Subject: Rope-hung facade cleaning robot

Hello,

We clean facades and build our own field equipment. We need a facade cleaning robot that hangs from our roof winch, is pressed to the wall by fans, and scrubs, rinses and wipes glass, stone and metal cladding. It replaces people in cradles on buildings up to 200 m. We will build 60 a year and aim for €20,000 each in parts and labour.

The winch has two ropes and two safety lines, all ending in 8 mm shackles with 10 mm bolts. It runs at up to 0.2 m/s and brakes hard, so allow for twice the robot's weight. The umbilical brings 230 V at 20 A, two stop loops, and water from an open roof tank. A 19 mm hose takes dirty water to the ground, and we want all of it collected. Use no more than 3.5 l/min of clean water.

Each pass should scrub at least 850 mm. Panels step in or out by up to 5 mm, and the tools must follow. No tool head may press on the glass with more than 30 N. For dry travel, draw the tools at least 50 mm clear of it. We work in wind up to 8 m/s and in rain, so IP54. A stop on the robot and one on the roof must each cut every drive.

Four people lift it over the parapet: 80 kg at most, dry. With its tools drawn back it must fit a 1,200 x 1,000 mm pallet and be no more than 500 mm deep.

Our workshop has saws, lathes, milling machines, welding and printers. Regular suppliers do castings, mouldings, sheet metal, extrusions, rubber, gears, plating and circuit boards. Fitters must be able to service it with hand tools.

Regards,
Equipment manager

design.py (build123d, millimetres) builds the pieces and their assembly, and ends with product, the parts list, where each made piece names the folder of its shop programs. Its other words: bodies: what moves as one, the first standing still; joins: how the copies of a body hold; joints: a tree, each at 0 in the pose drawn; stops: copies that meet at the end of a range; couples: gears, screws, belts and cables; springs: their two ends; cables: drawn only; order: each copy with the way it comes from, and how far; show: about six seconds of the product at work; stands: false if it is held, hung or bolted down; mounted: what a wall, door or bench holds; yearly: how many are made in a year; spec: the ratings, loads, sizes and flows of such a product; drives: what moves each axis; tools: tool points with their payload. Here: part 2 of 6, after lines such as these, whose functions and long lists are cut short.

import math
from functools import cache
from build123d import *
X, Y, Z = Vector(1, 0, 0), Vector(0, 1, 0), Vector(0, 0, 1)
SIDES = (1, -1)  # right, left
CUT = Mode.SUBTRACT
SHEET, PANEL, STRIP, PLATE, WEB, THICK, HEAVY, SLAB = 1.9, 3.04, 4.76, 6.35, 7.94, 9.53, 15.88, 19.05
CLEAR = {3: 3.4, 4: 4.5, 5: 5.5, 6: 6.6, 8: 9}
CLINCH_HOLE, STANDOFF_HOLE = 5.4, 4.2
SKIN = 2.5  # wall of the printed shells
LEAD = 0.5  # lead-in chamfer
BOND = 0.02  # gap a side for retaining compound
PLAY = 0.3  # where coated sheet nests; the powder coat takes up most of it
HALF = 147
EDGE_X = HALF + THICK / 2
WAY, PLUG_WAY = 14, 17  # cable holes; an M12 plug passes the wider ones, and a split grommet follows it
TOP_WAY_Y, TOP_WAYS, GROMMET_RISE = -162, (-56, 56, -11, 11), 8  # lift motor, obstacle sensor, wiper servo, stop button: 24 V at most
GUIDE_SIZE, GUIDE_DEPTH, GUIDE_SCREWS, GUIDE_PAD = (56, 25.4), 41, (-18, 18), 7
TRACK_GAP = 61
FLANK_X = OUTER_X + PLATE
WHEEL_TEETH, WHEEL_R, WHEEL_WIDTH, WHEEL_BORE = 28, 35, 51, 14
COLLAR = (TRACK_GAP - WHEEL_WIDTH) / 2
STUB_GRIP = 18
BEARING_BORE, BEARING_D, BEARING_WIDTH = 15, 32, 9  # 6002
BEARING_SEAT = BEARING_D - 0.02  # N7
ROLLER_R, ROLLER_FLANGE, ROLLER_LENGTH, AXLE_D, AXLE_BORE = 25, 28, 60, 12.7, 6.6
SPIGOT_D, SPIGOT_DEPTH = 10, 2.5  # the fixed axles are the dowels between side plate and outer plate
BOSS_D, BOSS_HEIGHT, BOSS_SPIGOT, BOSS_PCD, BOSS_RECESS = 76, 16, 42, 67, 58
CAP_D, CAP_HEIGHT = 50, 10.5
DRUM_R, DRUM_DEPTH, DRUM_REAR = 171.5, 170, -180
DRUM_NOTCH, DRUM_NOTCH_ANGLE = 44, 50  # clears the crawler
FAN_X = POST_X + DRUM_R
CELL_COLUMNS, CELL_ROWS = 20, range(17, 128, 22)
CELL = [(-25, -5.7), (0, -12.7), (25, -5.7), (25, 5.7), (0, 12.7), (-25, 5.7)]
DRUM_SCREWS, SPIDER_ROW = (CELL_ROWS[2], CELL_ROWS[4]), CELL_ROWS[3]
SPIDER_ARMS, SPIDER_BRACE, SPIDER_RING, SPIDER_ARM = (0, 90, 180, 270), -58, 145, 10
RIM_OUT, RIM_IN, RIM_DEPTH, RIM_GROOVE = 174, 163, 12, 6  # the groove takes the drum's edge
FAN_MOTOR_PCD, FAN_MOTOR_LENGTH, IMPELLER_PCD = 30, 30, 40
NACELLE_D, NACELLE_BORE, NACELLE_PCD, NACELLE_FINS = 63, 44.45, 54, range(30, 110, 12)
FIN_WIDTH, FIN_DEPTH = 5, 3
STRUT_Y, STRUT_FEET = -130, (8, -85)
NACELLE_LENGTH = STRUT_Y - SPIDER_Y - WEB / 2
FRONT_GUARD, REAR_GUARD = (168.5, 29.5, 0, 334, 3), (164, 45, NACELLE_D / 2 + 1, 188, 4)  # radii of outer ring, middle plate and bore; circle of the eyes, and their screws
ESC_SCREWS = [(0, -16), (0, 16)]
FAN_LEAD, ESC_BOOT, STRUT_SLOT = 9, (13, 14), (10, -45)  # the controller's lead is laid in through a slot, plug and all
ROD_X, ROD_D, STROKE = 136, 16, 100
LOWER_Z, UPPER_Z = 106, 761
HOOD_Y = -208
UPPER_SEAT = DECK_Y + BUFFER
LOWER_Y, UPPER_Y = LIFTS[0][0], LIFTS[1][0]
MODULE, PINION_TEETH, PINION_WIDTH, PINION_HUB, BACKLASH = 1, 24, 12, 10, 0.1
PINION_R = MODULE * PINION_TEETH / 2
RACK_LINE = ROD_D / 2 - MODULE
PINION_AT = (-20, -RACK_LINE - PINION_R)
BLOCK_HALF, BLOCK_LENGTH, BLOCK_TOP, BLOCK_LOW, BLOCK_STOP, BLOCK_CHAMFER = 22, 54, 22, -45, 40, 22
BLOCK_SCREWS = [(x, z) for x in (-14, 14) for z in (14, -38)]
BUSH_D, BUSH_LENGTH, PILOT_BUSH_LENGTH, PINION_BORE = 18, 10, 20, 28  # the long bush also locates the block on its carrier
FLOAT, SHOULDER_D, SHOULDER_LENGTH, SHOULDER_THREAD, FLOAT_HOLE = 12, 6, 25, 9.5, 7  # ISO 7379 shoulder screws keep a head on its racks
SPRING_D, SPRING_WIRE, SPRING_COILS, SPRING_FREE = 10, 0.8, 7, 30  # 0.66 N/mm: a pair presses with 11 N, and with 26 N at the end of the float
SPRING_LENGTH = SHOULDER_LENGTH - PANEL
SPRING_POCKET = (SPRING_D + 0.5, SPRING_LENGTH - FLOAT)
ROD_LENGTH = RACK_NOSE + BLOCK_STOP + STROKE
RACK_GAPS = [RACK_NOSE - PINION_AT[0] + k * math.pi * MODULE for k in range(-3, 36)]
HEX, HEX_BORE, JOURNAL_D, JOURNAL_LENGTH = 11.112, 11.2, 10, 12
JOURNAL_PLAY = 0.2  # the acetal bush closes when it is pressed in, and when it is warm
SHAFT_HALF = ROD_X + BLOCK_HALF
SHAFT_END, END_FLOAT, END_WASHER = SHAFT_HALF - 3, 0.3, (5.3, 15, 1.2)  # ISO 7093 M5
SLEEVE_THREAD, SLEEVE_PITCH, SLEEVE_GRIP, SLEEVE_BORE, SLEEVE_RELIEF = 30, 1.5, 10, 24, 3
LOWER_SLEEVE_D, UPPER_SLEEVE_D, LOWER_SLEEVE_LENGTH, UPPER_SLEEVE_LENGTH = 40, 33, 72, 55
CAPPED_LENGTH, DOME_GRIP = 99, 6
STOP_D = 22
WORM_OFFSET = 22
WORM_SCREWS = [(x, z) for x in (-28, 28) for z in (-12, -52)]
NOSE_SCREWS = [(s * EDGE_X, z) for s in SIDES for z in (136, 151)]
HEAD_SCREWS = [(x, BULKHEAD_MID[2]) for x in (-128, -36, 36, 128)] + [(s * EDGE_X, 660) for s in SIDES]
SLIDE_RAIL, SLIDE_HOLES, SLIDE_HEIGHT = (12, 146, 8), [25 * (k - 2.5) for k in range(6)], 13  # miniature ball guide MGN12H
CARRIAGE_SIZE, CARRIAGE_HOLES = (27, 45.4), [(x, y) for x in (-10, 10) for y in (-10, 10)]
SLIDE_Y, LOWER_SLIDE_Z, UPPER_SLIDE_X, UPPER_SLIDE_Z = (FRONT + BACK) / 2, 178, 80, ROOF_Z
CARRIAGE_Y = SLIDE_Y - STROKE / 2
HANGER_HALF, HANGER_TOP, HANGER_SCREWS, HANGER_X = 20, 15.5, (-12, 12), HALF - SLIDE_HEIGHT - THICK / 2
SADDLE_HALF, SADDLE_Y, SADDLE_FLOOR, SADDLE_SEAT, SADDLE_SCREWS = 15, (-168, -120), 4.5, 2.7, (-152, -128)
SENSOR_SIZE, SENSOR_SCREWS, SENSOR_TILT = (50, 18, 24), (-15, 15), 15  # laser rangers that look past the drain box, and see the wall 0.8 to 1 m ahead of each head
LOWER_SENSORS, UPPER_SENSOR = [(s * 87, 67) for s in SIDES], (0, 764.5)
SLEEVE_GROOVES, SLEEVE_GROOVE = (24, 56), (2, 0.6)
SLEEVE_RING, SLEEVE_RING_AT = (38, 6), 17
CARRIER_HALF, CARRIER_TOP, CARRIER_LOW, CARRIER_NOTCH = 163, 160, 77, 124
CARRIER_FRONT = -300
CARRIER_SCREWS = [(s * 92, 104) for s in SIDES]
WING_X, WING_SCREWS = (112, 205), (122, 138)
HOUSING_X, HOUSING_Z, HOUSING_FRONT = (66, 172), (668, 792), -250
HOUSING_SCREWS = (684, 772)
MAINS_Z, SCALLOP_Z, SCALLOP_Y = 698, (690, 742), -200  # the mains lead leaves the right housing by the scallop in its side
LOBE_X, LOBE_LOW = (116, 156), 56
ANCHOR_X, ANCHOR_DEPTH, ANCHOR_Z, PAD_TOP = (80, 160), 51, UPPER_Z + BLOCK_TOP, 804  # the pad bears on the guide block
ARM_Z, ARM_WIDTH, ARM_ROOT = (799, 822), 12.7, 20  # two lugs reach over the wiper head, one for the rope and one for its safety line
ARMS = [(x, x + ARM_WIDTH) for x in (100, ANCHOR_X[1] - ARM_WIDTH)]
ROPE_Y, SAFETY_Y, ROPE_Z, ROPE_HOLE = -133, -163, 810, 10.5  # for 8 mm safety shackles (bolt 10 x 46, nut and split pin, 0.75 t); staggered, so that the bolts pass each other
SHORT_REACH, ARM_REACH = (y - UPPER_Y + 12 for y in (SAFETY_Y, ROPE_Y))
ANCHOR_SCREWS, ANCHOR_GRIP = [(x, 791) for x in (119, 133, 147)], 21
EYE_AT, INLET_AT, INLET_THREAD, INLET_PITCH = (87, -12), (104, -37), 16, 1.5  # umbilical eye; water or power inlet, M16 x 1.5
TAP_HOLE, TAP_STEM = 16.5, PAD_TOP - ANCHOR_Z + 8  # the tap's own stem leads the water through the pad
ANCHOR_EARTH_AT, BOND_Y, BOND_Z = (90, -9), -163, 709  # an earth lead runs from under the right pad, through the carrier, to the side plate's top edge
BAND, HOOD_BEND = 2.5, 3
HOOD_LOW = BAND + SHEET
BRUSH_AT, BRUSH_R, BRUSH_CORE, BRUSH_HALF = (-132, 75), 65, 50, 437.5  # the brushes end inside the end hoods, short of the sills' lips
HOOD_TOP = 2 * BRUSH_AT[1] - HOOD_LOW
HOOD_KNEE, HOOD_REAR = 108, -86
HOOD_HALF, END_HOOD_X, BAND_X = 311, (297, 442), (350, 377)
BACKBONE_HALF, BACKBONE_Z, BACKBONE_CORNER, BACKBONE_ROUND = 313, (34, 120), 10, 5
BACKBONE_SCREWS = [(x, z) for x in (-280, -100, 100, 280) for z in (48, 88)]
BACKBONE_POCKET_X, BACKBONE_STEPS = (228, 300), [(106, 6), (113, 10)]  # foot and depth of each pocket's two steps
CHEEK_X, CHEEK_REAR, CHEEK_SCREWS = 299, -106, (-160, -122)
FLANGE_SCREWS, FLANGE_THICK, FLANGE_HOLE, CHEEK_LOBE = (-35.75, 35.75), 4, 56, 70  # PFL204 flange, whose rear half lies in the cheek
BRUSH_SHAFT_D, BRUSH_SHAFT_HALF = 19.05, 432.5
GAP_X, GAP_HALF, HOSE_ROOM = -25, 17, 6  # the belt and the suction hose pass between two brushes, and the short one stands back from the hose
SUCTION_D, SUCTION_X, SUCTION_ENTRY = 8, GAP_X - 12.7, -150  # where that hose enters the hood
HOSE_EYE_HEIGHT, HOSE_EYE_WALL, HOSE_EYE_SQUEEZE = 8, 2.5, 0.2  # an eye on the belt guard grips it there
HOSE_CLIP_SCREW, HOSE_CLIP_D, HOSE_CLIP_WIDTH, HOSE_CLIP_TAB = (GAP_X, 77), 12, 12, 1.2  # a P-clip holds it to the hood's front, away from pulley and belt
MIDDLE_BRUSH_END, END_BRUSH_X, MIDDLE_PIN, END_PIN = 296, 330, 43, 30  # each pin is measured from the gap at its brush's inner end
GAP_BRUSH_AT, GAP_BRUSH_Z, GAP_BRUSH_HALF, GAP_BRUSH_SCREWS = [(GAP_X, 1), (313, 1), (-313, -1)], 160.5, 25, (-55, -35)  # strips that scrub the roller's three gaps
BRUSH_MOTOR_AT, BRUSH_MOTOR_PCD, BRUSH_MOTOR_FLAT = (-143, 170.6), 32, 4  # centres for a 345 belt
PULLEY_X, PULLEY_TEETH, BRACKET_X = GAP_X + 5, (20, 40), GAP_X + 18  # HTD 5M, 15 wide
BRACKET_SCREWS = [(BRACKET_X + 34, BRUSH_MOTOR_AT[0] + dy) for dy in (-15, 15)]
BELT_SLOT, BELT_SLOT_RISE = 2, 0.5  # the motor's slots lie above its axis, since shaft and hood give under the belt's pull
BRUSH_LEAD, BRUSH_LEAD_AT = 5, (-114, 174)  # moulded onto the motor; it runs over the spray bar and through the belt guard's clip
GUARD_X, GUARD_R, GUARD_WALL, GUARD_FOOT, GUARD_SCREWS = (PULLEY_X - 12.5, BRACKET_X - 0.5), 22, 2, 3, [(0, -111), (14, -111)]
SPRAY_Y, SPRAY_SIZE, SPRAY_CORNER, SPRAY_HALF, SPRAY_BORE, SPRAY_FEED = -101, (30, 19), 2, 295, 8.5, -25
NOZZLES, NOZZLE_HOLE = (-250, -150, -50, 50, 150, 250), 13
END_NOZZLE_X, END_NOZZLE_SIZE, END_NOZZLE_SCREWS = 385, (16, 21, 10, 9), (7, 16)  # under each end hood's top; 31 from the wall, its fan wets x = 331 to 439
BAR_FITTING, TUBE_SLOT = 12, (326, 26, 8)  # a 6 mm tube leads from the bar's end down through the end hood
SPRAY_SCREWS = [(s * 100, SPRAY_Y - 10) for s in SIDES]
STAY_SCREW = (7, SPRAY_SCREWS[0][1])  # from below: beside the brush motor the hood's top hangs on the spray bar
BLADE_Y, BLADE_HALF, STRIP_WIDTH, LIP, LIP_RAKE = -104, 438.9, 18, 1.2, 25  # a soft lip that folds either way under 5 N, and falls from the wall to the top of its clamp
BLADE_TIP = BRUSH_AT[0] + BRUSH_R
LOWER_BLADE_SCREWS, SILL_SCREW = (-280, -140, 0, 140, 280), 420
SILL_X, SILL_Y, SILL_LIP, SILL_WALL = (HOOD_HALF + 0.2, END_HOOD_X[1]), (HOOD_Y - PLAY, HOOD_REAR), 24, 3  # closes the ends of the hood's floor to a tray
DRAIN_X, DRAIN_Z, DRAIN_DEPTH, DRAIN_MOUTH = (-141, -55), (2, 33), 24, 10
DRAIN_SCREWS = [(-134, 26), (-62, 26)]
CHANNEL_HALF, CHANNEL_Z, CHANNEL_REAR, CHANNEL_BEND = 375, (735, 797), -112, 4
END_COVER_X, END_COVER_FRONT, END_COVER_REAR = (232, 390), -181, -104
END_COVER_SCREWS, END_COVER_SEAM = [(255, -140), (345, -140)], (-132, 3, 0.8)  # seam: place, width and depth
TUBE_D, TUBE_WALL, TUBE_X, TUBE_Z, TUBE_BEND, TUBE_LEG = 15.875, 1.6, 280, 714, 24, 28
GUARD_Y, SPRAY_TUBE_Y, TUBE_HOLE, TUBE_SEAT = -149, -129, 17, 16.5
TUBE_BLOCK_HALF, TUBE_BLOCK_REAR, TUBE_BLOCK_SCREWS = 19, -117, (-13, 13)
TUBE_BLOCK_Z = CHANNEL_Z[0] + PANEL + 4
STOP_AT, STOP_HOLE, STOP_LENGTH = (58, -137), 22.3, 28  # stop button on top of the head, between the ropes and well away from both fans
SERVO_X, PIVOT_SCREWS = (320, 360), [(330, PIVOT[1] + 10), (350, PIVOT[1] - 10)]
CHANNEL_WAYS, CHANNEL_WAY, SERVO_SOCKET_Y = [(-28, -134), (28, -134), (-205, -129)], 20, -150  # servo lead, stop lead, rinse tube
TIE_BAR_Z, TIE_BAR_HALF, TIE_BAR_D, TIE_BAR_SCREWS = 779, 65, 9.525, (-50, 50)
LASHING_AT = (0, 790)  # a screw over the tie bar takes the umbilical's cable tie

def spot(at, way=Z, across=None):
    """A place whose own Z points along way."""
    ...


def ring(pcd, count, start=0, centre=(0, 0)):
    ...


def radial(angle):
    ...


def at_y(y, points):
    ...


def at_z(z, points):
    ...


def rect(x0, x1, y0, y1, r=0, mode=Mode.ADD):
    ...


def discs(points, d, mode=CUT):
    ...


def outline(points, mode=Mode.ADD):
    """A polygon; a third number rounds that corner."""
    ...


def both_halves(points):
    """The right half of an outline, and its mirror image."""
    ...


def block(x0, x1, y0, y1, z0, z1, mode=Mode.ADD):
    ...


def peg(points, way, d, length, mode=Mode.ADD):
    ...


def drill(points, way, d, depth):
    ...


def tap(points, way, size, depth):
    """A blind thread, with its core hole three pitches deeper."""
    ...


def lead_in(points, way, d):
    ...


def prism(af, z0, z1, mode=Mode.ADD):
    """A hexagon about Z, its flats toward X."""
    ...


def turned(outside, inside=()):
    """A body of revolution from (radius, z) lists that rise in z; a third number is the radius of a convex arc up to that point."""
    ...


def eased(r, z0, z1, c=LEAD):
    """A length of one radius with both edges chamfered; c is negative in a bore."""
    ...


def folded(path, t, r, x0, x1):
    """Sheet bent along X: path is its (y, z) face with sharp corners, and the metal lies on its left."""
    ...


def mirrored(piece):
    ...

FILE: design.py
STUB_LENGTH = STUB_GRIP + COLLAR + BEARING_WIDTH - 0.2  # the wheel's seat is knurled
STUB_AXLE = [(WHEEL_BORE / 2 - LEAD, 0), (WHEEL_BORE / 2 + 0.02, 1), (WHEEL_BORE / 2 + 0.02, STUB_GRIP), (9.25, STUB_GRIP), (9.25, STUB_GRIP + COLLAR),
             (BEARING_BORE / 2 + 0.005, STUB_GRIP + COLLAR), (BEARING_BORE / 2 + 0.005, STUB_LENGTH - LEAD), (BEARING_BORE / 2 - LEAD, STUB_LENGTH)]


@cache
def make_stub_axle():
    with BuildPart() as part:
        turned(STUB_AXLE)
        tap([(0, 0, STUB_LENGTH)], -Z, 5, 11)
    return part.part


BOSS_LENGTH = PLATE + BOSS_HEIGHT
HUB_BOSS = ([(BOSS_SPIGOT / 2 - LEAD, 0), (BOSS_SPIGOT / 2 - 0.02, LEAD), (BOSS_SPIGOT / 2 - 0.02, PLATE), (BOSS_D / 2, PLATE), (BOSS_D / 2, BOSS_LENGTH - 2), (BOSS_D / 2 - 2, BOSS_LENGTH, 2)],
            [(BEARING_SEAT / 2 + LEAD, 0), (BEARING_SEAT / 2, LEAD), (BEARING_SEAT / 2, BEARING_WIDTH), (14, BEARING_WIDTH), (14, BOSS_LENGTH - 8), (BOSS_RECESS / 2, BOSS_LENGTH - 8),
             (BOSS_RECESS / 2, BOSS_LENGTH - 1), (BOSS_RECESS / 2 + 1, BOSS_LENGTH)])


@cache
def make_hub_boss():
    with BuildPart() as part:
        turned(*HUB_BOSS)
        drill(at_z(PLATE, ring(BOSS_PCD, 3)), Z, 4, BOSS_HEIGHT)  # threaded right through, so that a puller screws in from outside
    return part.part


HUB_CAP = ([(9, 0), (9.5, LEAD), (9.5, CAP_HEIGHT - 4), (CAP_D / 2, CAP_HEIGHT - 4), (CAP_D / 2, CAP_HEIGHT - 1.5), (CAP_D / 2 - 1.5, CAP_HEIGHT, 1.5)],
           [(CLEAR[5] / 2, 0), (CLEAR[5] / 2, CAP_HEIGHT - 3), (5.5, CAP_HEIGHT - 3), (5.5, CAP_HEIGHT)])


@cache
def make_hub_cap():
    with BuildPart() as part:
        turned(*HUB_CAP)
    return part.part


ROLLER = ([(ROLLER_FLANGE - LEAD, 0), (ROLLER_FLANGE, LEAD), (ROLLER_FLANGE, 4), (ROLLER_R, 4), (ROLLER_R, ROLLER_LENGTH - 4), (ROLLER_FLANGE, ROLLER_LENGTH - 4),
           (ROLLER_FLANGE, ROLLER_LENGTH - LEAD), (ROLLER_FLANGE - LEAD, ROLLER_LENGTH)], eased(6.5, 0, ROLLER_LENGTH, -LEAD))
TENSION_AXLE = eased(AXLE_D / 2, 0, TRACK_GAP), [(AXLE_BORE / 2, 0), (AXLE_BORE / 2, TRACK_GAP)]
SPIGOTS = eased(SPIGOT_D / 2 - 0.02, 0.3 - SPIGOT_DEPTH, TRACK_GAP + PLATE - 0.5)
ROLLER_AXLE = ([*SPIGOTS[:2], (SPIGOTS[1][0], 0), *eased(AXLE_D / 2, 0, TRACK_GAP, 0.3), (SPIGOTS[2][0], TRACK_GAP), *SPIGOTS[2:]],
               [(AXLE_BORE / 2, SPIGOTS[0][1]), (AXLE_BORE / 2, SPIGOTS[-1][1])])


@cache
def make_roller():
    with BuildPart() as part:
        turned(*ROLLER)
    return part.part


@cache
def make_roller_axle():
    with BuildPart() as part:
        turned(*ROLLER_AXLE)
    return part.part


@cache
def make_tension_axle():
    with BuildPart() as part:
        turned(*TENSION_AXLE)
    return part.part


# Fans


def drum_cells():
    """(angle, height) of the lattice's cells; the metal stays whole at the seam, and from the rear guard on."""
    step = 360 / CELL_COLUMNS
    cells = [(step * (k + (row + 1) % 2 / 2), z) for row, z in enumerate(CELL_ROWS[:3]) for k in range(CELL_COLUMNS)]
    clear = lambda z: step / 2 + DRUM_NOTCH_ANGLE * (z < DRUM_NOTCH)
    return [(a, z) for a, z in cells if clear(z) < a < 360 - clear(z)]


DRUM_HOLES = [(a, SPIDER_ROW, CLEAR[4]) for a in SPIDER_ARMS] + [(0, z, CLEAR[6]) for z in DRUM_SCREWS]


@cache
def make_drum():
    with BuildPart() as part:
        with BuildSketch():
            Circle(DRUM_R)
            Circle(DRUM_R - SHEET, mode=CUT)
        extrude(amount=DRUM_DEPTH)
        with BuildSketch(Plane.XZ.rotated((0, 0, -DRUM_NOTCH_ANGLE))):
            rect(DRUM_R - 5, DRUM_R + 5, 0, DRUM_NOTCH)
        revolve(axis=Axis.Z, revolution_arc=2 * DRUM_NOTCH_ANGLE, mode=CUT)
        with BuildSketch(*[Plane(radial(a) * (DRUM_R - 8) + Z * z, radial(a + 90), radial(a)) for a, z in drum_cells()]):
            outline(CELL)
        extrude(amount=10, mode=CUT)
        for a, z, d in DRUM_HOLES:
            drill([radial(a) * (DRUM_R - 5) + Z * z], radial(a), d, 6)
    return part.part


def rim_section():
    with BuildSketch() as section:
        outline([(RIM_IN, 0), (RIM_OUT, 0), (RIM_OUT, RIM_DEPTH, 4.5), (RIM_IN, RIM_DEPTH, 4.5)])
        rect(DRUM_R - SHEET - 0.2, DRUM_R + 0.2, 0, RIM_GROOVE, mode=CUT)
    return section.face()


@cache
def make_rim():
    section = rim_section()
    with BuildPart() as part:
        with BuildSketch(Plane.XZ):
            add(section)
        revolve(axis=Axis.Z)
        tap(at_z(RIM_DEPTH, ring(FRONT_GUARD[3], 4)), -Z, 3, 6)
    return part.part


@cache
def make_spider():
    reach = DRUM_R - SHEET
    with BuildPart() as part:
        with BuildSketch():
            Circle(SPIDER_RING + 2.5)
            Circle(SPIDER_RING - 2.5, mode=CUT)
            Circle(NACELLE_D / 2 + 1)
            for a in SPIDER_ARMS:
                Rectangle(reach + 1, SPIDER_ARM, rotation=a, align=(Align.MIN, Align.CENTER))
            Rectangle(SPIDER_RING, 6, rotation=SPIDER_BRACE, align=(Align.MIN, Align.CENTER))
            discs([(-PLAY, 0)], 2 * (reach - PLAY), Mode.INTERSECT)  # it stands on the post's side of the drum
            discs([(0, 0)], WAY)
            discs(ring(FAN_MOTOR_PCD, 4, 45) + ring(NACELLE_PCD, 4), CLEAR[4])
            discs(ring(REAR_GUARD[3], 4), 4)
        extrude(amount=WEB / 2, both=True)
        for a in SPIDER_ARMS:
            tap([radial(a) * reach], -radial(a), 4, 10)
    return part.part


NACELLE = eased(NACELLE_D / 2, 0, NACELLE_LENGTH), eased(NACELLE_BORE / 2, 0, NACELLE_LENGTH, -LEAD)


@cache
def make_nacelle():
    with BuildPart() as part:
        turned(*NACELLE)
        with BuildSketch(Plane.XZ):
            for z in NACELLE_FINS:
                rect(NACELLE_D / 2 - FIN_DEPTH, NACELLE_D, z, z + FIN_WIDTH)
        revolve(axis=Axis.Z, mode=CUT)
        tap(at_z(0, ring(NACELLE_PCD, 4)), Z, 4, 12)
        tap(at_z(NACELLE_LENGTH, ring(NACELLE_PCD, 4)), -Z, 4, 10)
    return part.part


@cache
def make_strut():
    foot, (high, low) = FLANK_X - FAN_X, STRUT_FEET
    with BuildPart() as part:
        with BuildSketch():
            outline([(0, high + 12), (foot, high + 12), (foot, high - 12), (-40, high - 12, 4), (foot + 18, low + 14, 6), (foot, low + 14), (foot, low - 12), (foot + 22, low - 12, 10), (8, -20)])
            Circle(NACELLE_D / 2 + 2)
            discs([(0, 0)], WAY)
            Rectangle(NACELLE_D, STRUT_SLOT[0], rotation=STRUT_SLOT[1], align=(Align.MIN, Align.CENTER), mode=CUT)
            discs(ring(NACELLE_PCD, 4) + ESC_SCREWS, CLEAR[4])
        extrude(amount=THICK / 2, both=True)
        tap([(foot, z, 0) for z in STRUT_FEET], X, 5, 12)
    return part.part


SPINNER_LENGTH, SPINNER_R, SPINNER_BORE, SPINNER_SCREW_Z = 22, 12, (8, 10), 5
SPINNER = [(SPINNER_R - LEAD, 0), (SPINNER_R, LEAD), (SPINNER_R, SPINNER_LENGTH - SPINNER_R + 2), (2, SPINNER_LENGTH, SPINNER_R - 2)]


@cache
def make_spinner():
    with BuildPart() as part:
        turned(SPINNER)
        drill([(0, 0, 0)], Z, *SPINNER_BORE)
        drill([(-SPINNER_R, 0, SPINNER_SCREW_Z)], X, 4, 2 * SPINNER_R)  # two set screws, opposite for balance
    return part.part


# Lifts


def lift_holes(z, sensors):
    """What both carriers have for a lift whose rods lie at z."""
    discs([(x + dx, h) for x, h in sensors for dx in SENSOR_SCREWS], CLEAR[4])
    discs([(s * ROD_X, z) for s in SIDES], BUSH_D)
    discs([(s * ROD_X + x, z + dz) for s in SIDES for x, dz in BLOCK_SCREWS], CLEAR[5])
    discs([(x, z + dz) for x, dz in WORM_SCREWS], CLEAR[4])


@cache
def make_lower_carrier():
    with BuildPart() as part:
        with BuildSketch(Plane.XZ):
            outline(both_halves([(40, 46, 8), (46, 58, 4), (CARRIER_HALF, 58, 10), (CARRIER_HALF, CARRIER_TOP, 3), (78, CARRIER_TOP, 8), (52, CARRIER_NOTCH, 12)]))
            lift_holes(LOWER_Z, LOWER_SENSORS)
            discs(NOSE_SCREWS, CLEAR[5])
            discs(CARRIER_SCREWS, 4)
        extrude(amount=-THICK)
        tap([(s * x, THICK / 2, CARRIER_TOP) for s in SIDES for x in WING_SCREWS], -Z, 5, 12)
    return part.part


@cache
def make_upper_carrier():
    edge, top = HOUSING_X[1] - SKIN, ARM_Z[0] - 0.5
    with BuildPart() as part:
        with BuildSketch(Plane.XZ):
            outline(both_halves([(142, 675.5, 4), (142, 650, 6), (edge, 650, 6), (edge, ANCHOR_Z, 3), (ANCHOR_X[1], ANCHOR_Z, 2), (ANCHOR_X[1], top, 3)]))
            lift_holes(UPPER_Z, [UPPER_SENSOR])
            discs(HEAD_SCREWS, CLEAR[5])
            discs([(s * x, z) for s in SIDES for x, z in ANCHOR_SCREWS], 6)
            discs([(x, TIE_BAR_Z) for x in TIE_BAR_SCREWS], CLEAR[4])
            discs([LASHING_AT], 4)
            discs([(EDGE_X, BOND_Z)], 10)
            for x in TOP_WAYS[:2]:
                rect(x - 6.5, x + 6.5, 694, 728, 5, CUT)
            rect(-INLET_AT[0] - 14, 6.5 - INLET_AT[0], 694, 714, 5, CUT)
        extrude(amount=-THICK)
        for s in SIDES:
            tap([(s * edge, THICK / 2, z) for z in HOUSING_SCREWS], X * -s, 4, 9)
    return part.part


@cache
def make_tie_bar():
    with BuildPart() as part:
        peg([(-TIE_BAR_HALF, 0, 0)], X, TIE_BAR_D, 2 * TIE_BAR_HALF)
        drill([(x, TIE_BAR_D, 0) for x in TIE_BAR_SCREWS], -Y, 4, 2 * TIE_BAR_D)
    return part.part


@cache
def make_wing():
    with BuildPart() as part:
        with BuildSketch():
            outline([(WING_X[0], 2 * THICK, 3), (WING_X[0], -14, 6), (WING_X[0] + 40, -28, 10), (WING_X[1], -28, 8), (WING_X[1], THICK, 8), (HALF - 1, THICK), (HALF - 1, 2 * THICK, 3)])
            discs([(x, THICK / 2) for x in WING_SCREWS], CLEAR[5])
            discs([(WING_X[1] - 18, -10)], 12)  # for a steadying line
        extrude(amount=PLATE / 2, both=True)
    return part.part


def anchor_plan():
    (x0, x1), ((a0, a1), (b0, _)) = ANCHOR_X, ARMS
    with BuildSketch() as plan:
        outline([(x0, 0), (x0, -ANCHOR_DEPTH, 10), (x1, -ANCHOR_DEPTH, 6), (x1, ARM_REACH, 4), (b0, ARM_REACH, 4), (b0, 0, 10), (a1, 0, 10), (a1, SHORT_REACH, 4), (a0, SHORT_REACH, 4), (a0, 0, 10)])
    return plan.sketch


@cache
def anchor():
    plan = Pos(0, 0, ANCHOR_Z) * anchor_plan()
    with BuildPart() as part:
        extrude(plan, amount=ARM_Z[1] - ANCHOR_Z, dir=Z)
        block(0, 200, 0, ARM_REACH, ANCHOR_Z, ARM_Z[0], CUT)
        with BuildSketch(Plane.XY.offset(PAD_TOP)):
            rect(0, 200, -60, ARM_REACH + 1)
            for x0, x1 in ARMS:
                rect(x0, x1, -ARM_ROOT, ARM_REACH + 1, mode=CUT)
        extrude(amount=ARM_Z[1] - PAD_TOP, mode=CUT)
        for (x, _), y in zip(ARMS, (SAFETY_Y, ROPE_Y)):
            drill([(x, y - UPPER_Y, ROPE_Z)], X, ROPE_HOLE, ARM_WIDTH)
        drill(at_y(0, ANCHOR_SCREWS), -Y, CLEAR[6], ANCHOR_GRIP)
        drill(at_y(-ANCHOR_GRIP, ANCHOR_SCREWS), -Y, 11, ANCHOR_DEPTH)
    return part.part


@cache
def make_right_anchor():
    blank = anchor()
    with BuildPart() as part:
        add(blank)
        drill(at_z(ANCHOR_Z, [INLET_AT]), Z, INLET_THREAD, PAD_TOP - ANCHOR_Z)
        tap(at_z(ANCHOR_Z, [ANCHOR_EARTH_AT]), Z, 4, 10)
    return part.part


@cache
def make_left_anchor():
    blank = mirrored(anchor())
    with BuildPart() as part:
        add(blank)
        drill([(-INLET_AT[0], INLET_AT[1], ANCHOR_Z)], Z, TAP_HOLE, PAD_TOP - ANCHOR_Z)
        tap([(-EYE_AT[0], EYE_AT[1], PAD_TOP)], -Z, 6, 14)
    return part.part


BLOCK_SIDE = [(0, BLOCK_TOP), (-BLOCK_LENGTH, BLOCK_TOP), (-BLOCK_LENGTH, BLOCK_LOW + BLOCK_CHAMFER), (BLOCK_CHAMFER - BLOCK_LENGTH, BLOCK_LOW), (0, BLOCK_LOW)]


@cache
def make_guide_block():
    with BuildPart() as part:
        with BuildSketch(Plane.YZ):
            outline(BLOCK_SIDE)
            discs([PINION_AT], PINION_BORE)
        extrude(amount=BLOCK_HALF, both=True)
        drill([(0, 0, 0)], -Y, BUSH_D, BLOCK_LENGTH)
        drill([(0, -BLOCK_LENGTH, 0)], Y, SLEEVE_THREAD - SLEEVE_PITCH, BLOCK_LENGTH - BLOCK_STOP)
        drill([(0, -BLOCK_LENGTH, 0)], Y, SLEEVE_THREAD, SLEEVE_GRIP + 1.5)
        for s in SIDES:
            lead_in([(s * BLOCK_HALF, *PINION_AT)], X * -s, PINION_BORE)
        tap(at_y(0, BLOCK_SCREWS), -Y, 5, 12)
    return part.part


RACK = eased(ROD_D / 2 - 0.03, 0, ROD_LENGTH)


@cache
def make_rack():
    slope, half = math.tan(math.radians(20)), (math.pi * MODULE + BACKLASH) / 4
    with BuildPart() as part:
        turned(RACK)
        with BuildSketch(Plane.XZ):
            with Locations(*[(RACK_LINE, z) for z in RACK_GAPS]):
                Polygon(*[(u * MODULE, s * (half + u * MODULE * slope)) for u, s in ((-1.25, -1), (1.2, -1), (1.2, 1), (-1.25, 1))], align=None)
        extrude(amount=ROD_D, both=True, mode=CUT)
        drill([(0, 0, 0)], Z, *SPRING_POCKET)
        tap([(0, 0, SPRING_POCKET[1])], Z, 5, SHOULDER_THREAD + 1.5)
        tap([(0, 0, ROD_LENGTH)], -Z, 6, 12)
    return part.part


@cache
def make_float_spring():
    with BuildPart() as part:
        peg([(0, 0, 0)], Z, SPRING_D, SPRING_LENGTH)
        drill([(0, 0, 0)], Z, SPRING_D - 2 * SPRING_WIRE, SPRING_LENGTH)
    return part.part


@cache
def make_hanger():
    """Drawn about its carriage's middle; the brush head hangs on its foot."""
    foot = HOOD_TOP - LOWER_SLIDE_Z
    with BuildPart() as part:
        with BuildSketch(Plane.YZ):
            outline(both_halves([(HANGER_HALF, foot, 2), (HANGER_HALF, HANGER_TOP, 6)]))
            discs(CARRIAGE_HOLES, CLEAR[3])
        extrude(amount=THICK / 2, both=True)
        tap([(0, y, foot) for y in HANGER_SCREWS], Z, 5, 12)
    return part.part


SADDLE_Z = (UPPER_SLIDE_Z + SLIDE_HEIGHT, CHANNEL_Z[0])
SADDLE_MOUTH = 2 * (TUBE_Z - SADDLE_Z[0] - SADDLE_FLOOR)


@cache
def make_saddle():
    """It stands on a carriage and reaches round the two tubes to the wiper head."""
    screws = [(x, CARRIAGE_Y + y) for x, y in CARRIAGE_HOLES]
    with BuildPart() as part:
        with BuildSketch(Plane.YZ):
            rect(*SADDLE_Y, *SADDLE_Z, 1)
            with Locations((SADDLE_Y[1], TUBE_Z)):
                SlotCenterToCenter(2 * (SADDLE_Y[1] - GUARD_Y), SADDLE_MOUTH, mode=CUT)
        extrude(amount=SADDLE_HALF, both=True)
        drill(at_z(SADDLE_Z[0], screws), Z, CLEAR[3], SADDLE_SEAT)
        drill(at_z(SADDLE_Z[1], screws), -Z, 6.5, SADDLE_Z[1] - SADDLE_Z[0] - SADDLE_SEAT)
        drill([(0, y, SADDLE_Z[1]) for y in SADDLE_SCREWS], -Z, 5, SADDLE_Z[1] - TUBE_Z)
    return part.part


PINION_LENGTH = PINION_WIDTH + PINION_HUB
PINION = ([(PINION_R + MODULE, 0), (PINION_R + MODULE, PINION_WIDTH), (10, PINION_WIDTH), (10, PINION_LENGTH - LEAD), (10 - LEAD, PINION_LENGTH)],
          [(7, 0), (5.5, 1.5), (5.5, PINION_LENGTH - 1.5), (7, PINION_LENGTH)])
PINION_SCREW_Z = PINION_WIDTH + PINION_HUB / 2


@cache
def make_pinion():
    base = PINION_R * math.cos(math.radians(20))
    involute = lambda r: math.tan(a := math.acos(min(base / r, 1))) - a
    gap = lambda r: math.degrees((math.pi * MODULE + BACKLASH) / 4 / PINION_R - involute(PINION_R) + involute(r))
    flank = (base, PINION_R, PINION_R + 1.1 * MODULE)
    with BuildPart() as part:
        turned(*PINION)
        with BuildSketch() as space:
            with BuildLine():
                ends = []
                for s in SIDES:
                    points = [radial(s * gap(r)) * r for r in flank]
                    ends.append((radial(s * gap(base)) * (PINION_R - 1.25 * MODULE), points[-1]))
                    Line(ends[-1][0], points[0])
                    ThreePointArc(*points)
                for a, b in zip(*ends):
                    Line(a, b)
            make_face()
        one = extrude(amount=PINION_WIDTH, dir=Z, mode=Mode.PRIVATE)
        with PolarLocations(0, PINION_TEETH, 180 / PINION_TEETH):
            add(one, mode=CUT)
        prism(HEX_BORE, 0, PINION_LENGTH, CUT)
        drill([(0, 0, PINION_SCREW_Z)], X, 4, 11)
    return part.part


JOURNALS, HEX_HALF = eased((JOURNAL_D - JOURNAL_PLAY) / 2, -SHAFT_END, SHAFT_END), SHAFT_HALF - JOURNAL_LENGTH - END_FLOAT


@cache
def make_cross_shaft():
    with BuildPart() as part:
        turned(JOURNALS)
        prism(HEX, -HEX_HALF, HEX_HALF)
        for s in SIDES:
            tap([(0, 0, s * SHAFT_END)], Z * -s, 5, 11)
    return part.part


BUSH_SEAT = SHAFT_END - END_FLOAT - SHAFT_HALF + JOURNAL_LENGTH  # under the washer that keeps the bush in
SHAFT_BUSH = ([(PINION_BORE / 2 - LEAD, 0), (PINION_BORE / 2 + 0.04, 1), (PINION_BORE / 2 + 0.04, JOURNAL_LENGTH), (15.5, JOURNAL_LENGTH), (15.5, JOURNAL_LENGTH + 2)],
              [(JOURNAL_D / 2 + LEAD, 0), (JOURNAL_D / 2, LEAD), (JOURNAL_D / 2, BUSH_SEAT), (8, BUSH_SEAT), (8, JOURNAL_LENGTH + 2)])


@cache
def make_shaft_bush():
    with BuildPart() as part:
        turned(*SHAFT_BUSH)
    return part.part

def sleeve_profile(d, length):
    r, seat = SLEEVE_THREAD / 2, d / 2 - 2
    return ([(r - 1, -SLEEVE_GRIP), (r, 1 - SLEEVE_GRIP), (r, -SLEEVE_RELIEF), (r - 1.1, -SLEEVE_RELIEF), (r - 1.1, 0), (d / 2, 0), (d / 2, length), (seat - BOND, length),
             (seat - BOND, length + DOME_GRIP - LEAD), (seat - LEAD, length + DOME_GRIP)], eased(SLEEVE_BORE / 2, -SLEEVE_GRIP, length + DOME_GRIP, -LEAD))


def dome_profile(d, sleeve_length):
    r, nose, top = d / 2, round(0.35 * d), CAPPED_LENGTH - sleeve_length
    return ([(r - LEAD, 0), (r, LEAD), (r, top - nose), (r - nose, top, nose)],
            [(r - 2 + LEAD, 0), (r - 2, LEAD), (r - 2, DOME_GRIP + 1), (SLEEVE_BORE / 2, DOME_GRIP + 1), (SLEEVE_BORE / 2, top - 9), (6, top - 9), (6, top - 5), (0, top - 5), (0, top)])


def revolved(outside, inside):
    with BuildPart() as part:
        turned(outside, inside)
    return part.part


@cache
def make_lower_sleeve():
    (width, depth), r = SLEEVE_GROOVE, LOWER_SLEEVE_D / 2
    with BuildPart() as part:
        turned(*sleeve_profile(LOWER_SLEEVE_D, LOWER_SLEEVE_LENGTH))
        with BuildSketch(Plane.XZ):
            for z in SLEEVE_GROOVES:
                rect(r - depth, r + 1, z, z + width)
        revolve(axis=Axis.Z, mode=CUT)
    return part.part


RING_PROFILE = eased(SLEEVE_RING[0] / 2, 0, SLEEVE_RING[1], 1), eased(UPPER_SLEEVE_D / 2 + BOND, 0, SLEEVE_RING[1], -LEAD)


@cache
def make_sleeve_ring():
    return revolved(*RING_PROFILE)


@cache
def make_upper_sleeve():
    return revolved(*sleeve_profile(UPPER_SLEEVE_D, UPPER_SLEEVE_LENGTH))


@cache
def make_lower_dome():
    return revolved(*dome_profile(LOWER_SLEEVE_D, LOWER_SLEEVE_LENGTH))


@cache
def make_upper_dome():
    return revolved(*dome_profile(UPPER_SLEEVE_D, UPPER_SLEEVE_LENGTH))


@cache
def make_stop_washer():
    with BuildPart() as part:
        with BuildSketch():
            Circle(STOP_D / 2)
            discs([(0, 0)], CLEAR[6])
        extrude(amount=PANEL)
    return part.part


def carrier_form(wall):
    """The carrier's shell as a solid, less wall; it stands on the carrier's face, toward -Y."""
    slope = wall * 0.5
    with BuildPart() as form:
        with BuildSketch(Plane.XZ):
            outline(both_halves([(CARRIER_HALF + 1 - wall, CARRIER_LOW + wall, 12 - wall), (CARRIER_HALF + 1 - wall, CARRIER_TOP - 0.5 - wall, 10 - wall),
                                 (76 + slope, CARRIER_TOP - 0.5 - wall, 14 - wall), (52 + slope, CARRIER_NOTCH - wall, 16 + wall)]))
        extrude(amount=LOWER_Y - CARRIER_FRONT - wall)
        fillet(form.faces().sort_by(Axis.Y)[0].edges(), 7 - wall)
    return form.part


def collar(at, d, height):
    """The raised ring round a sleeve, on a face toward -Y."""
    with Locations(spot(at, -Y)):
        Cone(d / 2 + 10, d / 2 + 4, height, align=(Align.CENTER, Align.CENTER, Align.MIN))


@cache
def make_carrier_cover():
    front, outside, inside = CARRIER_FRONT - LOWER_Y, carrier_form(0), carrier_form(SKIN)
    with BuildPart() as part:
        add(outside)
        for s in SIDES:
            collar((s * ROD_X, front + 3, LOWER_Z), LOWER_SLEEVE_D - 4, 7)
        add(inside, mode=CUT)
        peg(at_y(0, CARRIER_SCREWS), -Y, 13, -front - 1)
        drill(at_y(0, CARRIER_SCREWS), -Y, CLEAR[4], 4)
        drill(at_y(-4, CARRIER_SCREWS), -Y, 8, -front)
        for s in SIDES:
            drill([(s * ROD_X, -BLOCK_LENGTH, LOWER_Z)], -Y, LOWER_SLEEVE_D + 1, 20)
            block(s * ROD_X - BLOCK_HALF - 0.5, s * ROD_X + BLOCK_HALF + 0.5, -BLOCK_LENGTH - 0.5, 0, 0, LOWER_Z, CUT)
            drill([(s * SHAFT_HALF, PINION_AT[0], LOWER_Z + PINION_AT[1])], X * s, 32, 2.5)
            block(s * (SHAFT_HALF + 1.25) - 1.25, s * (SHAFT_HALF + 1.25) + 1.25, PINION_AT[0], 0, 0, LOWER_Z, CUT)
        with BuildSketch(Plane.XZ.offset(BLOCK_LENGTH + 0.5)):  # a lobe hangs in front of each guide block
            for s in SIDES:
                outline([(s * LOBE_X[0], CARRIER_LOW + SKIN), (s * (LOBE_X[0] + 8), LOBE_LOW, 6), (s * (LOBE_X[0] + 22), LOBE_LOW, 8), (s * LOBE_X[1], CARRIER_LOW + SKIN)])
        extrude(amount=SKIN, dir=-Y)
        block(-39, 39, -40, 0, 0, LOWER_Z - 5, CUT)
        drill([(0, 0, LOWER_Z + PINION_AT[1] - WORM_OFFSET)], -Y, 52, 70)
        block(-63, -51, -13, 0, 0, CARRIER_TOP, CUT)  # for the leads of motor and sensors
        block(-82, 82, -13, 0, 0, CARRIER_LOW + SKIN + 1, CUT)
        block(-45, 45, front + 1, front + GUIDE_PAD, LOWER_Z - 13, CARRIER_NOTCH - 1)  # backs the rod guide
        drill([(x, front, LOWER_Z) for x in GUIDE_SCREWS], Y, CLEAR[5], GUIDE_PAD)
    return part.part


def housing_form(wall):
    (x0, x1), (z0, z1), front = HOUSING_X, HOUSING_Z, HOUSING_FRONT - UPPER_Y
    with BuildPart() as form:
        with BuildSketch(Plane.YZ.offset(x0 + wall)):
            outline([(THICK, z0 + wall), (THICK, z1 - wall), (front + wall, z1 - wall, 12 - wall), (front + wall, z0 + 27 + wall / 2, 16 - wall), (front + 38 + wall / 3, z0 + wall, 16 - wall)])
        extrude(amount=x1 - x0 - 2 * wall)
        fillet([e for f in form.faces().filter_by(Axis.X) for e in f.edges().sort_by(Axis.Y)[:-1]], 8 - wall)
    return form.part


@cache
def make_right_housing():
    (x0, x1), front = HOUSING_X, HOUSING_FRONT - UPPER_Y
    outside, inside = housing_form(0), housing_form(SKIN)
    with BuildPart() as part:
        add(outside)
        collar((ROD_X, front + 1, UPPER_Z), UPPER_SLEEVE_D, 4)
        add(inside, mode=CUT)
        block(0, x1 - SKIN, 0, THICK, 0, 900, CUT)
        drill([(ROD_X, -BLOCK_LENGTH, UPPER_Z)], -Y, UPPER_SLEEVE_D + 1, 25)
        block(ANCHOR_X[0] - 0.5, ANCHOR_X[1] + 0.5, -ANCHOR_DEPTH - 0.5, 0, ANCHOR_Z - 3, 900, CUT)
        shaft = UPPER_Z + PINION_AT[1]
        block(x0, x0 + SKIN, PINION_AT[0] - 9, 0, shaft - 9, shaft + 9, CUT)
        with BuildSketch(Plane.YZ.offset(x1)):
            rect(SCALLOP_Y - UPPER_Y, 2 * THICK + 10, *SCALLOP_Z, 8)
        extrude(amount=-SKIN, mode=CUT)
        drill([(x1, THICK / 2, z) for z in HOUSING_SCREWS], -X, CLEAR[4], SKIN)
        drill([(INLET_AT[0], -14, HOUSING_Z[0])], Z, 5, SKIN)  # drain
    return part.part


@cache
def make_left_housing():
    return mirrored(make_right_housing())


# Brush head


def hood_path(grow, play=0):
    """The hood's outer face, grown outward; what nests with it lies on its floor, and has play at the top and the front."""
    top, knee = HOOD_TOP + grow + play, HOOD_KNEE + (grow + play) * math.tan(math.pi / 8)
    front = HOOD_Y - grow - play
    return [(HOOD_REAR, top), (front + top - knee, top), (front, knee), (front, HOOD_LOW - grow), (HOOD_REAR, HOOD_LOW - grow)]


CHEEK_SPOTS = [(CHEEK_X + THICK / 2, y) for y in CHEEK_SCREWS]
HANGER_SPOTS = [(s * HANGER_X, CARRIAGE_Y + y) for s in SIDES for y in HANGER_SCREWS]
STRIP_Y = BLADE_Y + STRIP_WIDTH / 2


@cache
def make_hood():
    with BuildPart() as part:
        folded(hood_path(0), SHEET, HOOD_BEND, -HOOD_HALF, HOOD_HALF)
        drill([(s * x, y, 0) for s in SIDES for x, y in CHEEK_SPOTS], Z, CLEAR[4], 200)
        drill([(x, STRIP_Y, 0) for x in LOWER_BLADE_SCREWS], Z, CLEAR[4], 10)
        with BuildSketch(Plane.XY.offset(HOOD_TOP)):
            rect(GAP_X - 18, GAP_X + 16, -162.5, -112, 3)  # belt and suction hose
            discs([(x, SPRAY_Y) for x in NOZZLES], NOZZLE_HOLE, Mode.ADD)
            discs(BRACKET_SCREWS + SPRAY_SCREWS, CLINCH_HOLE, Mode.ADD)
            discs([STAY_SCREW], CLEAR[4], Mode.ADD)
            discs(HANGER_SPOTS, CLEAR[5], Mode.ADD)
        extrude(amount=-SHEET, mode=CUT)
        with BuildSketch(Plane.XZ.offset(-HOOD_Y)):
            discs([*BACKBONE_SCREWS, HOSE_CLIP_SCREW], CLEAR[5], Mode.ADD)
            discs(DRAIN_SCREWS, CLEAR[3], Mode.ADD)
        extrude(amount=-SHEET, mode=CUT)
        with BuildSketch(*[Plane.YZ.offset(s * ROD_X) for s in SIDES]):  # room for the shoulder screws when the head floats back
            outline([(HOOD_Y - 2, LOWER_Z - 6.5), (HOOD_Y + 8, LOWER_Z - 6.5), (HOOD_Y + 8, HOOD_KNEE + 2), (HOOD_Y + 2, HOOD_KNEE + 8), (HOOD_Y - 2, HOOD_KNEE + 8)])
        extrude(amount=6.5, both=True, mode=CUT)
        with BuildSketch(Plane.XZ.offset(-HOOD_Y)):  # through the bend, so that the floor drains into the box
            rect(DRAIN_X[0] + 14, DRAIN_X[1] - 13, -5, DRAIN_Z[1] - 4, 3)
        extrude(amount=-DRAIN_MOUTH, mode=CUT)
    return part.part


@cache
def make_right_end_hood():
    with BuildPart() as part:
        folded(hood_path(SHEET, PLAY), SHEET, HOOD_BEND + SHEET, *END_HOOD_X)
        with BuildSketch(Plane.YZ):  # clears the backbone, and ends square to the sloping leg
            outline([(HOOD_Y - 10, BACKBONE_Z[0] - 1), (HOOD_Y + 20, BACKBONE_Z[0] - 1), (HOOD_Y + 20, HOOD_KNEE + 10), (HOOD_Y - 10, HOOD_KNEE + 40)])
        extrude(amount=BACKBONE_HALF + 1, dir=X, mode=CUT)
        drill(at_z(0, CHEEK_SPOTS), Z, CLEAR[4], 200)
        drill([(SILL_SCREW, STRIP_Y, 0)], Z, CLEAR[4], 10)
        with BuildSketch(Plane.XY.offset(HOOD_TOP + PLAY)):
            with Locations((TUBE_SLOT[0], SPRAY_Y)):
                SlotOverall(*TUBE_SLOT[1:])
            discs([(END_NOZZLE_X + x, SPRAY_Y) for x in END_NOZZLE_SCREWS], CLEAR[3], Mode.ADD)
        extrude(amount=SHEET, mode=CUT)
        with BuildSketch(Plane.XZ.offset(PLAY - HOOD_Y)):
            with Locations((328, 22)):
                SlotOverall(26, 4)
            discs([(347, 22)], 3, Mode.ADD)
        extrude(amount=SHEET, mode=CUT)
        with BuildSketch(Plane((330, HOOD_Y + 22, HOOD_KNEE + 22), X, (0, -1, 1))):
            SlotOverall(20, 4)
        extrude(amount=5, both=True, mode=CUT)
    return part.part


@cache
def make_left_end_hood():
    return mirrored(make_right_end_hood())


SILL_MID = sum(SILL_Y) / 2


@cache
def make_sill():
    """Its own Y runs along the brush. It fills the end hood's floor level with the hood's, and walls the tray off from front to lip; it has a hole for either end of the hood."""
    half, corner = SILL_Y[1] - SILL_MID, HOOD_BEND + SHEET
    with BuildPart() as part:
        with BuildSketch(Plane.XZ.offset(-SILL_X[0])):
            outline(both_halves([(half, 0, corner), (half, SILL_LIP, 2)]))
        extrude(amount=SILL_X[1] - SILL_X[0], dir=Y)
        block(-half, half, SILL_X[0], SILL_X[1] - SILL_WALL, SHEET, SILL_LIP, CUT)
        drill([(s * (STRIP_Y - SILL_MID), SILL_SCREW, 0) for s in SIDES], Z, CLEAR[4], SHEET)
    return part.part


@cache
def make_band():
    with BuildPart() as part:
        folded(hood_path(SHEET + BAND, PLAY), BAND, HOOD_BEND + 2 * SHEET, 0, BAND_X[1] - BAND_X[0])
    return part.part


@cache
def make_backbone():
    with BuildPart() as part:
        with BuildSketch(Plane.XZ):
            rect(-BACKBONE_HALF, BACKBONE_HALF, *BACKBONE_Z, BACKBONE_CORNER)
        extrude(amount=HEAVY)
        fillet(part.faces().sort_by(Axis.Y)[0].edges(), BACKBONE_ROUND)
        for foot, depth in BACKBONE_STEPS:
            with BuildSketch(Plane.XZ.offset(HEAVY)):
                for s in SIDES:
                    rect(*sorted(s * x for x in BACKBONE_POCKET_X), foot, BACKBONE_Z[1] + 20, 4.76)
            extrude(amount=-depth, mode=CUT)
        rods = [(s * ROD_X, 0, LOWER_Z) for s in SIDES]
        drill(rods, -Y, FLOAT_HOLE, HEAVY)
        drill(rods, -Y, 12, HEAVY - PANEL)
        tap(at_y(0, [*BACKBONE_SCREWS, HOSE_CLIP_SCREW]), -Y, 5, 9.5)
    return part.part


@cache
def make_cheek():
    _, (y1, z1), (y2, z2), (y3, z3), _ = hood_path(-SHEET, -PLAY)
    with BuildPart() as part:
        with BuildSketch(Plane.YZ):
            outline([(CHEEK_REAR, z1, 3), (y1, z1, 6), (y2, z2, 6), (y3, z3, 24), (CHEEK_REAR, z3, 3)])
            discs([BRUSH_AT], CHEEK_LOBE, Mode.ADD)
            discs([BRUSH_AT], FLANGE_HOLE)
            discs([(BRUSH_AT[0], BRUSH_AT[1] + z) for z in FLANGE_SCREWS], 8)
            rect(-196, -170, 45, 105, 12, CUT)
        extrude(amount=THICK)
        tap([(THICK / 2, y, z1) for y in CHEEK_SCREWS], -Z, 4, 10)
        tap([(THICK / 2, y, z3) for y in CHEEK_SCREWS], Z, 4, 10)
    return part.part


BRUSH_PINS = [GAP_X + s * (GAP_HALF + MIDDLE_PIN) for s in SIDES] + [s * (END_BRUSH_X + END_PIN) for s in SIDES] + [PULLEY_X]


@cache
def make_brush_shaft():
    with BuildPart() as part:
        turned(eased(BRUSH_SHAFT_D / 2, -BRUSH_SHAFT_HALF, BRUSH_SHAFT_HALF))
        drill([(-BRUSH_SHAFT_D, 0, z) for z in BRUSH_PINS], X, 5, 2 * BRUSH_SHAFT_D)
    return part.part


BRACKET_PATH = [(0, BRUSH_MOTOR_AT[1] + BELT_SLOT_RISE - HOOD_TOP + 22), (0, 0), (BRACKET_SCREWS[0][0] - BRACKET_X + 12, 0)]
BRUSH_MOTOR_SCREWS = ring(BRUSH_MOTOR_PCD, 4)[:3]


@cache
def make_motor_bracket():
    """Its own Y runs along the motor."""
    axis = BRUSH_MOTOR_AT[1] + BELT_SLOT_RISE - HOOD_TOP
    with BuildPart() as part:
        folded(BRACKET_PATH, PANEL, PANEL, -23, 23)
        chamfer(part.edges().filter_by(Axis.Y).group_by(Axis.Z)[-1], 8)  # it passes under the belly's edge at full stroke
        with BuildSketch(Plane.XZ):  # slots, to tension the belt
            with Locations(*[(x, axis + z) for x, z in BRUSH_MOTOR_SCREWS]):
                SlotCenterToCenter(BELT_SLOT, CLEAR[4], rotation=90)
            discs([(0, axis)], 19, Mode.ADD)
        extrude(amount=-PANEL, mode=CUT)
        drill([(y - BRUSH_MOTOR_AT[0], x - BRACKET_X, 0) for x, y in BRACKET_SCREWS], Z, CLEAR[4], PANEL)
    return part.part


BAR_TOP = HOOD_TOP + SPRAY_SIZE[1]


def guard_side(r):
    """Round the motor's pulley, and down both runs of the belt."""
    (y, z), lean = BRUSH_MOTOR_AT, 18
    touch = Vector(y, z) + radial(lean) * r
    discs([(y, z)], 2 * r, Mode.ADD)
    outline([(y - r, z), (y - r, HOOD_TOP), (touch.X + (touch.Y - HOOD_TOP) * math.tan(math.radians(lean)), HOOD_TOP), (touch.X, touch.Y)])


@cache
def make_belt_guard():
    """It covers the motor's pulley and the belt above the hood, and holds the motor's lead and the suction hose on the side where they loop to the chassis."""
    (x0, x1), (y, z), bar = GUARD_X, BRUSH_LEAD_AT, SPRAY_Y - SPRAY_SIZE[0] / 2
    eye, bore = SUCTION_D / 2 + HOSE_EYE_WALL, SUCTION_D - HOSE_EYE_SQUEEZE
    with BuildPart() as part:
        with BuildSketch(Plane.YZ.offset(x0)):
            guard_side(GUARD_R)
            rect(y - 10, y + 5, BAR_TOP, z + 5)
            rect(bar - 0.5, SPRAY_Y, HOOD_TOP, BAR_TOP, mode=CUT)
        extrude(amount=x1 - x0, dir=X)
        with BuildSketch(Plane.XY.offset(HOOD_TOP)):
            discs([(SUCTION_X, SUCTION_ENTRY)], 2 * eye, Mode.ADD)
            rect(SUCTION_X, x0, SUCTION_ENTRY - eye, SUCTION_ENTRY + eye)
        extrude(amount=HOSE_EYE_HEIGHT)
        block(x1 - 6, GUARD_SCREWS[1][0] + 6, bar - 2, GUARD_SCREWS[1][1] + 5, BAR_TOP, BAR_TOP + GUARD_FOOT)
        with BuildSketch(Plane.YZ.offset(x0 + GUARD_WALL)):
            guard_side(GUARD_R - GUARD_WALL)
        extrude(amount=x1 - x0 - GUARD_WALL, dir=X, mode=CUT)
        drill([(x0, y, z)], X, BRUSH_LEAD, x1 - x0)
        block(x0, x1, y - 2, y + 2, z, z + 5, CUT)
        drill(at_z(BAR_TOP, GUARD_SCREWS), Z, CLEAR[4], GUARD_FOOT)
        drill([(SUCTION_X, SUCTION_ENTRY, HOOD_TOP)], Z, bore, HOSE_EYE_HEIGHT)
        lead_in([(SUCTION_X, SUCTION_ENTRY, HOOD_TOP + HOSE_EYE_HEIGHT)], -Z, bore)
        block(x1 - 3, x1, BRUSH_MOTOR_AT[0] - GUARD_R, BRUSH_MOTOR_AT[0] + 5, BRUSH_MOTOR_AT[1] - 5, BRUSH_MOTOR_AT[1] + GUARD_R, CUT)  # room for the motor's screws, which rise as the belt is tensioned
    return part.part


GAP_BRUSH_SPOTS = [(x + s * dx, GAP_BRUSH_Z) for x, s in GAP_BRUSH_AT for dx in GAP_BRUSH_SCREWS]


@cache
def make_spray_bar():
    with BuildPart() as part:
        with BuildSketch(Plane.YZ):
            RectangleRounded(*SPRAY_SIZE, SPRAY_CORNER)
            discs([(0, 0)], SPRAY_BORE)
        extrude(amount=SPRAY_HALF, both=True)
        for s in SIDES:
            drill([(s * SPRAY_HALF, 0, 0)], X * -s, 10, 12)
        drill([(x, 0, 0) for x in NOZZLES], -Z, 6, SPRAY_SIZE[1])
        drill([(SPRAY_FEED, 0, 0)], Z, 6, SPRAY_SIZE[1])
        drill([(x, y - SPRAY_Y, -SPRAY_SIZE[1]) for x, y in SPRAY_SCREWS], Z, CLEAR[4], 2 * SPRAY_SIZE[1])
        tap([(x, y - SPRAY_Y, SPRAY_SIZE[1] / 2) for x, y in GUARD_SCREWS], -Z, 4, 9)
        tap([(STAY_SCREW[0], STAY_SCREW[1] - SPRAY_Y, -SPRAY_SIZE[1] / 2)], Z, 4, 9)
        tap([(x, SPRAY_SIZE[0] / 2, z - HOOD_TOP - SPRAY_SIZE[1] / 2) for x, z in GAP_BRUSH_SPOTS], -Y, 4, 7)
    return part.part


def strip(half, width, t, screws, d=CLEAR[4], corner=2):
    with BuildPart() as part:
        with BuildSketch():
            rect(-half, half, 0, width, corner)
            for x in screws:
                discs([(x, STRIP_WIDTH / 2)], d)
        extrude(amount=t)
    return part.part


LIP_SCREWS = (-SILL_SCREW, *LOWER_BLADE_SCREWS, SILL_SCREW)


def lip_section():
    """Corners of the lip: a flat foot, a step as high as the clamp, and the raked blade."""
    rake, tip, root = math.radians(LIP_RAKE), BLADE_TIP - BLADE_Y, STRIP_WIDTH + LIP
    top = lambda y: LIP + PANEL + (y - STRIP_WIDTH) * math.tan(rake)
    return [(0, 0), (root, 0), *[(y, top(y) - LIP / math.cos(rake)) for y in (root, tip)], *[(y, top(y)) for y in (tip, STRIP_WIDTH)], (STRIP_WIDTH, LIP), (0, LIP)]


@cache
def make_lower_blade():
    with BuildPart() as part:
        with BuildSketch(Plane.YZ):
            outline(lip_section())
        extrude(amount=BLADE_HALF, both=True)
        drill([(x, STRIP_WIDTH / 2, 0) for x in LIP_SCREWS], Z, CLEAR[4], LIP)
    return part.part


@cache
def make_lower_strip():
    return strip(BLADE_HALF, STRIP_WIDTH, STRIP, LIP_SCREWS, corner=0.5)


@cache
def make_lower_clamp():
    return strip(BLADE_HALF, STRIP_WIDTH, PANEL, LIP_SCREWS, 4, corner=0.5)


DRAIN_OUTLET, DRAIN_PLUG = (DRAIN_X[1] - 25, 10, 21), (DRAIN_X[0] + 38, DRAIN_Z[1] - 11)


@cache
def make_drain_box():
    (x0, x1), (z0, z1) = DRAIN_X, DRAIN_Z
    x, y, z = DRAIN_OUTLET
    with BuildPart() as part:
        block(x0, x1, -DRAIN_DEPTH, 0, z0, z1)
        fillet(part.edges().filter_by(Axis.Z).group_by(Axis.Y)[0], 4)
        block(x0 - 8, x1 + 2, -DRAIN_DEPTH - 2, 0, z1 - 2.5, z1)
        with BuildSketch(Plane.YZ.offset(x0)):  # the lip under the hood's floor
            outline([(-1, z0), (DRAIN_MOUTH + 6, z0), (DRAIN_MOUTH + 6, HOOD_LOW), (0, HOOD_LOW, HOOD_BEND + SHEET), (0, 12), (-1, 12)])
        extrude(amount=x1 - x0, dir=X)
        block(x0 + 13, x1 - 12, SKIN - DRAIN_DEPTH, DRAIN_MOUTH, HOOD_LOW, z1 - SKIN - 1, CUT)
        block(x - 20, x, -10, y + 6, z - 6, z + 6)  # the pick-up, which reaches to the floor of the box
        block(x - 20, x1 - 11, -14, -3, HOOD_LOW + 1.5, z + 6)
        drill([(x, y, z)], -X, 8, 17)
        drill([(x - 14, y, z)], -Y, 6, y + 11)
        drill([(x - 14, -8, z)], -Z, 6, z - HOOD_LOW - 1)
        drill(at_y(0, DRAIN_SCREWS), -Y, 2.3, 10)
        with BuildSketch(Plane.XZ.offset(DRAIN_DEPTH)):  # raised face, scooped round the plug
            rect(x0 + 4, x1 - 4, z0 + 2, z1 - 2.5, 2)
            with Locations((DRAIN_PLUG[0], DRAIN_PLUG[1] + 6)):
                SlotOverall(36, 30, mode=CUT)
        extrude(amount=1.2)
        drill(at_y(-DRAIN_DEPTH, [DRAIN_PLUG]), Y, 10, SKIN)
    return part.part


# Wiper head

CHANNEL_PATH = [(CHANNEL_REAR, CHANNEL_Z[1]), (UPPER_SEAT, CHANNEL_Z[1]), (UPPER_SEAT, CHANNEL_Z[0]), (CHANNEL_REAR, CHANNEL_Z[0])]
TUBE_BLOCK_SPOTS = [(s * TUBE_X + x, TUBE_BLOCK_Z + SLAB / 2) for s in SIDES for x in TUBE_BLOCK_SCREWS]
SADDLE_SPOTS = [(s * UPPER_SLIDE_X, y) for s in SIDES for y in SADDLE_SCREWS]
PIVOT_SPOTS = [(s * x, z) for s in SIDES for x, z in PIVOT_SCREWS]


@cache
def make_channel():
    with BuildPart() as part:
        folded(CHANNEL_PATH, PANEL, CHANNEL_BEND, -CHANNEL_HALF, CHANNEL_HALF)
        drill([(s * ROD_X, UPPER_SEAT, UPPER_Z) for s in SIDES], Y, FLOAT_HOLE, PANEL)
        drill(at_y(UPPER_SEAT, TUBE_BLOCK_SPOTS + PIVOT_SPOTS), Y, CLEAR[4], PANEL)
        drill([(s * TUBE_X, y, CHANNEL_Z[0]) for s in SIDES for y in (GUARD_Y, SPRAY_TUBE_Y)], Z, TUBE_HOLE, PANEL)
        drill(at_z(CHANNEL_Z[0], CHANNEL_WAYS), Z, CHANNEL_WAY, PANEL)
        drill(at_z(CHANNEL_Z[0], SADDLE_SPOTS), Z, CLEAR[5], CHANNEL_Z[1] - CHANNEL_Z[0])  # the upper holes let the driver in
        drill([(s * x, y, CHANNEL_Z[1]) for s in SIDES for x, y in END_COVER_SCREWS], -Z, CLINCH_HOLE, PANEL)
        drill(at_z(CHANNEL_Z[1], [STOP_AT]), -Z, STOP_HOLE, PANEL)
    return part.part


@cache
def make_right_end_cover():
    (x0, x1), (z0, z1), (seam, wide, deep) = END_COVER_X, CHANNEL_Z, END_COVER_SEAM
    with BuildPart() as part:
        with BuildSketch(Plane.XY.offset(z0 - SKIN - 0.4)):
            outline([(x0, END_COVER_REAR), (x0, UPPER_SEAT - 4.5), (x0 + 8, UPPER_SEAT - 4.5, 12), (x0 + 24, END_COVER_FRONT, 16), (x1, END_COVER_FRONT, 14), (x1, END_COVER_REAR)])
        extrude(amount=z1 - z0 + 2 * SKIN + 0.4)
        fillet([e for f in part.faces().filter_by(Axis.Z) for e in f.edges() if e.center().X > x0 and e.center().Y < END_COVER_REAR], 8)
        with BuildSketch(Plane.YZ.offset(x0)):
            rect(UPPER_SEAT - 0.4, END_COVER_REAR + 20, z0 - 0.4, z1, 6)
        extrude(amount=x1 - x0 - 6, mode=CUT)
        block(x0, x1 - 12, UPPER_SEAT - 2.6, UPPER_SEAT, z0 + 10, z1 - 14, CUT)  # clears the screw heads on the channel
        block(x0 + 30, x1 - 12, END_COVER_FRONT + SKIN, UPPER_SEAT, z0 + 8, z1 - 8, CUT)
        block(x0, TUBE_X + 9, GUARD_Y - 9, SPRAY_TUBE_Y + 9, z0 - 5, z0, CUT)
        with BuildSketch(Plane.XZ.offset(-seam)):
            rect(x0, x1 + 5, z0 - 10, z1 + 10)
            rect(x0 - 10, x1 - deep, z0 - SKIN - 0.4 + deep, z1 + SKIN - deep, 8 - deep, CUT)
        extrude(amount=wide, dir=Y, mode=CUT)
        drill(at_z(z1, END_COVER_SCREWS), Z, CLEAR[4], SKIN)
    return part.part
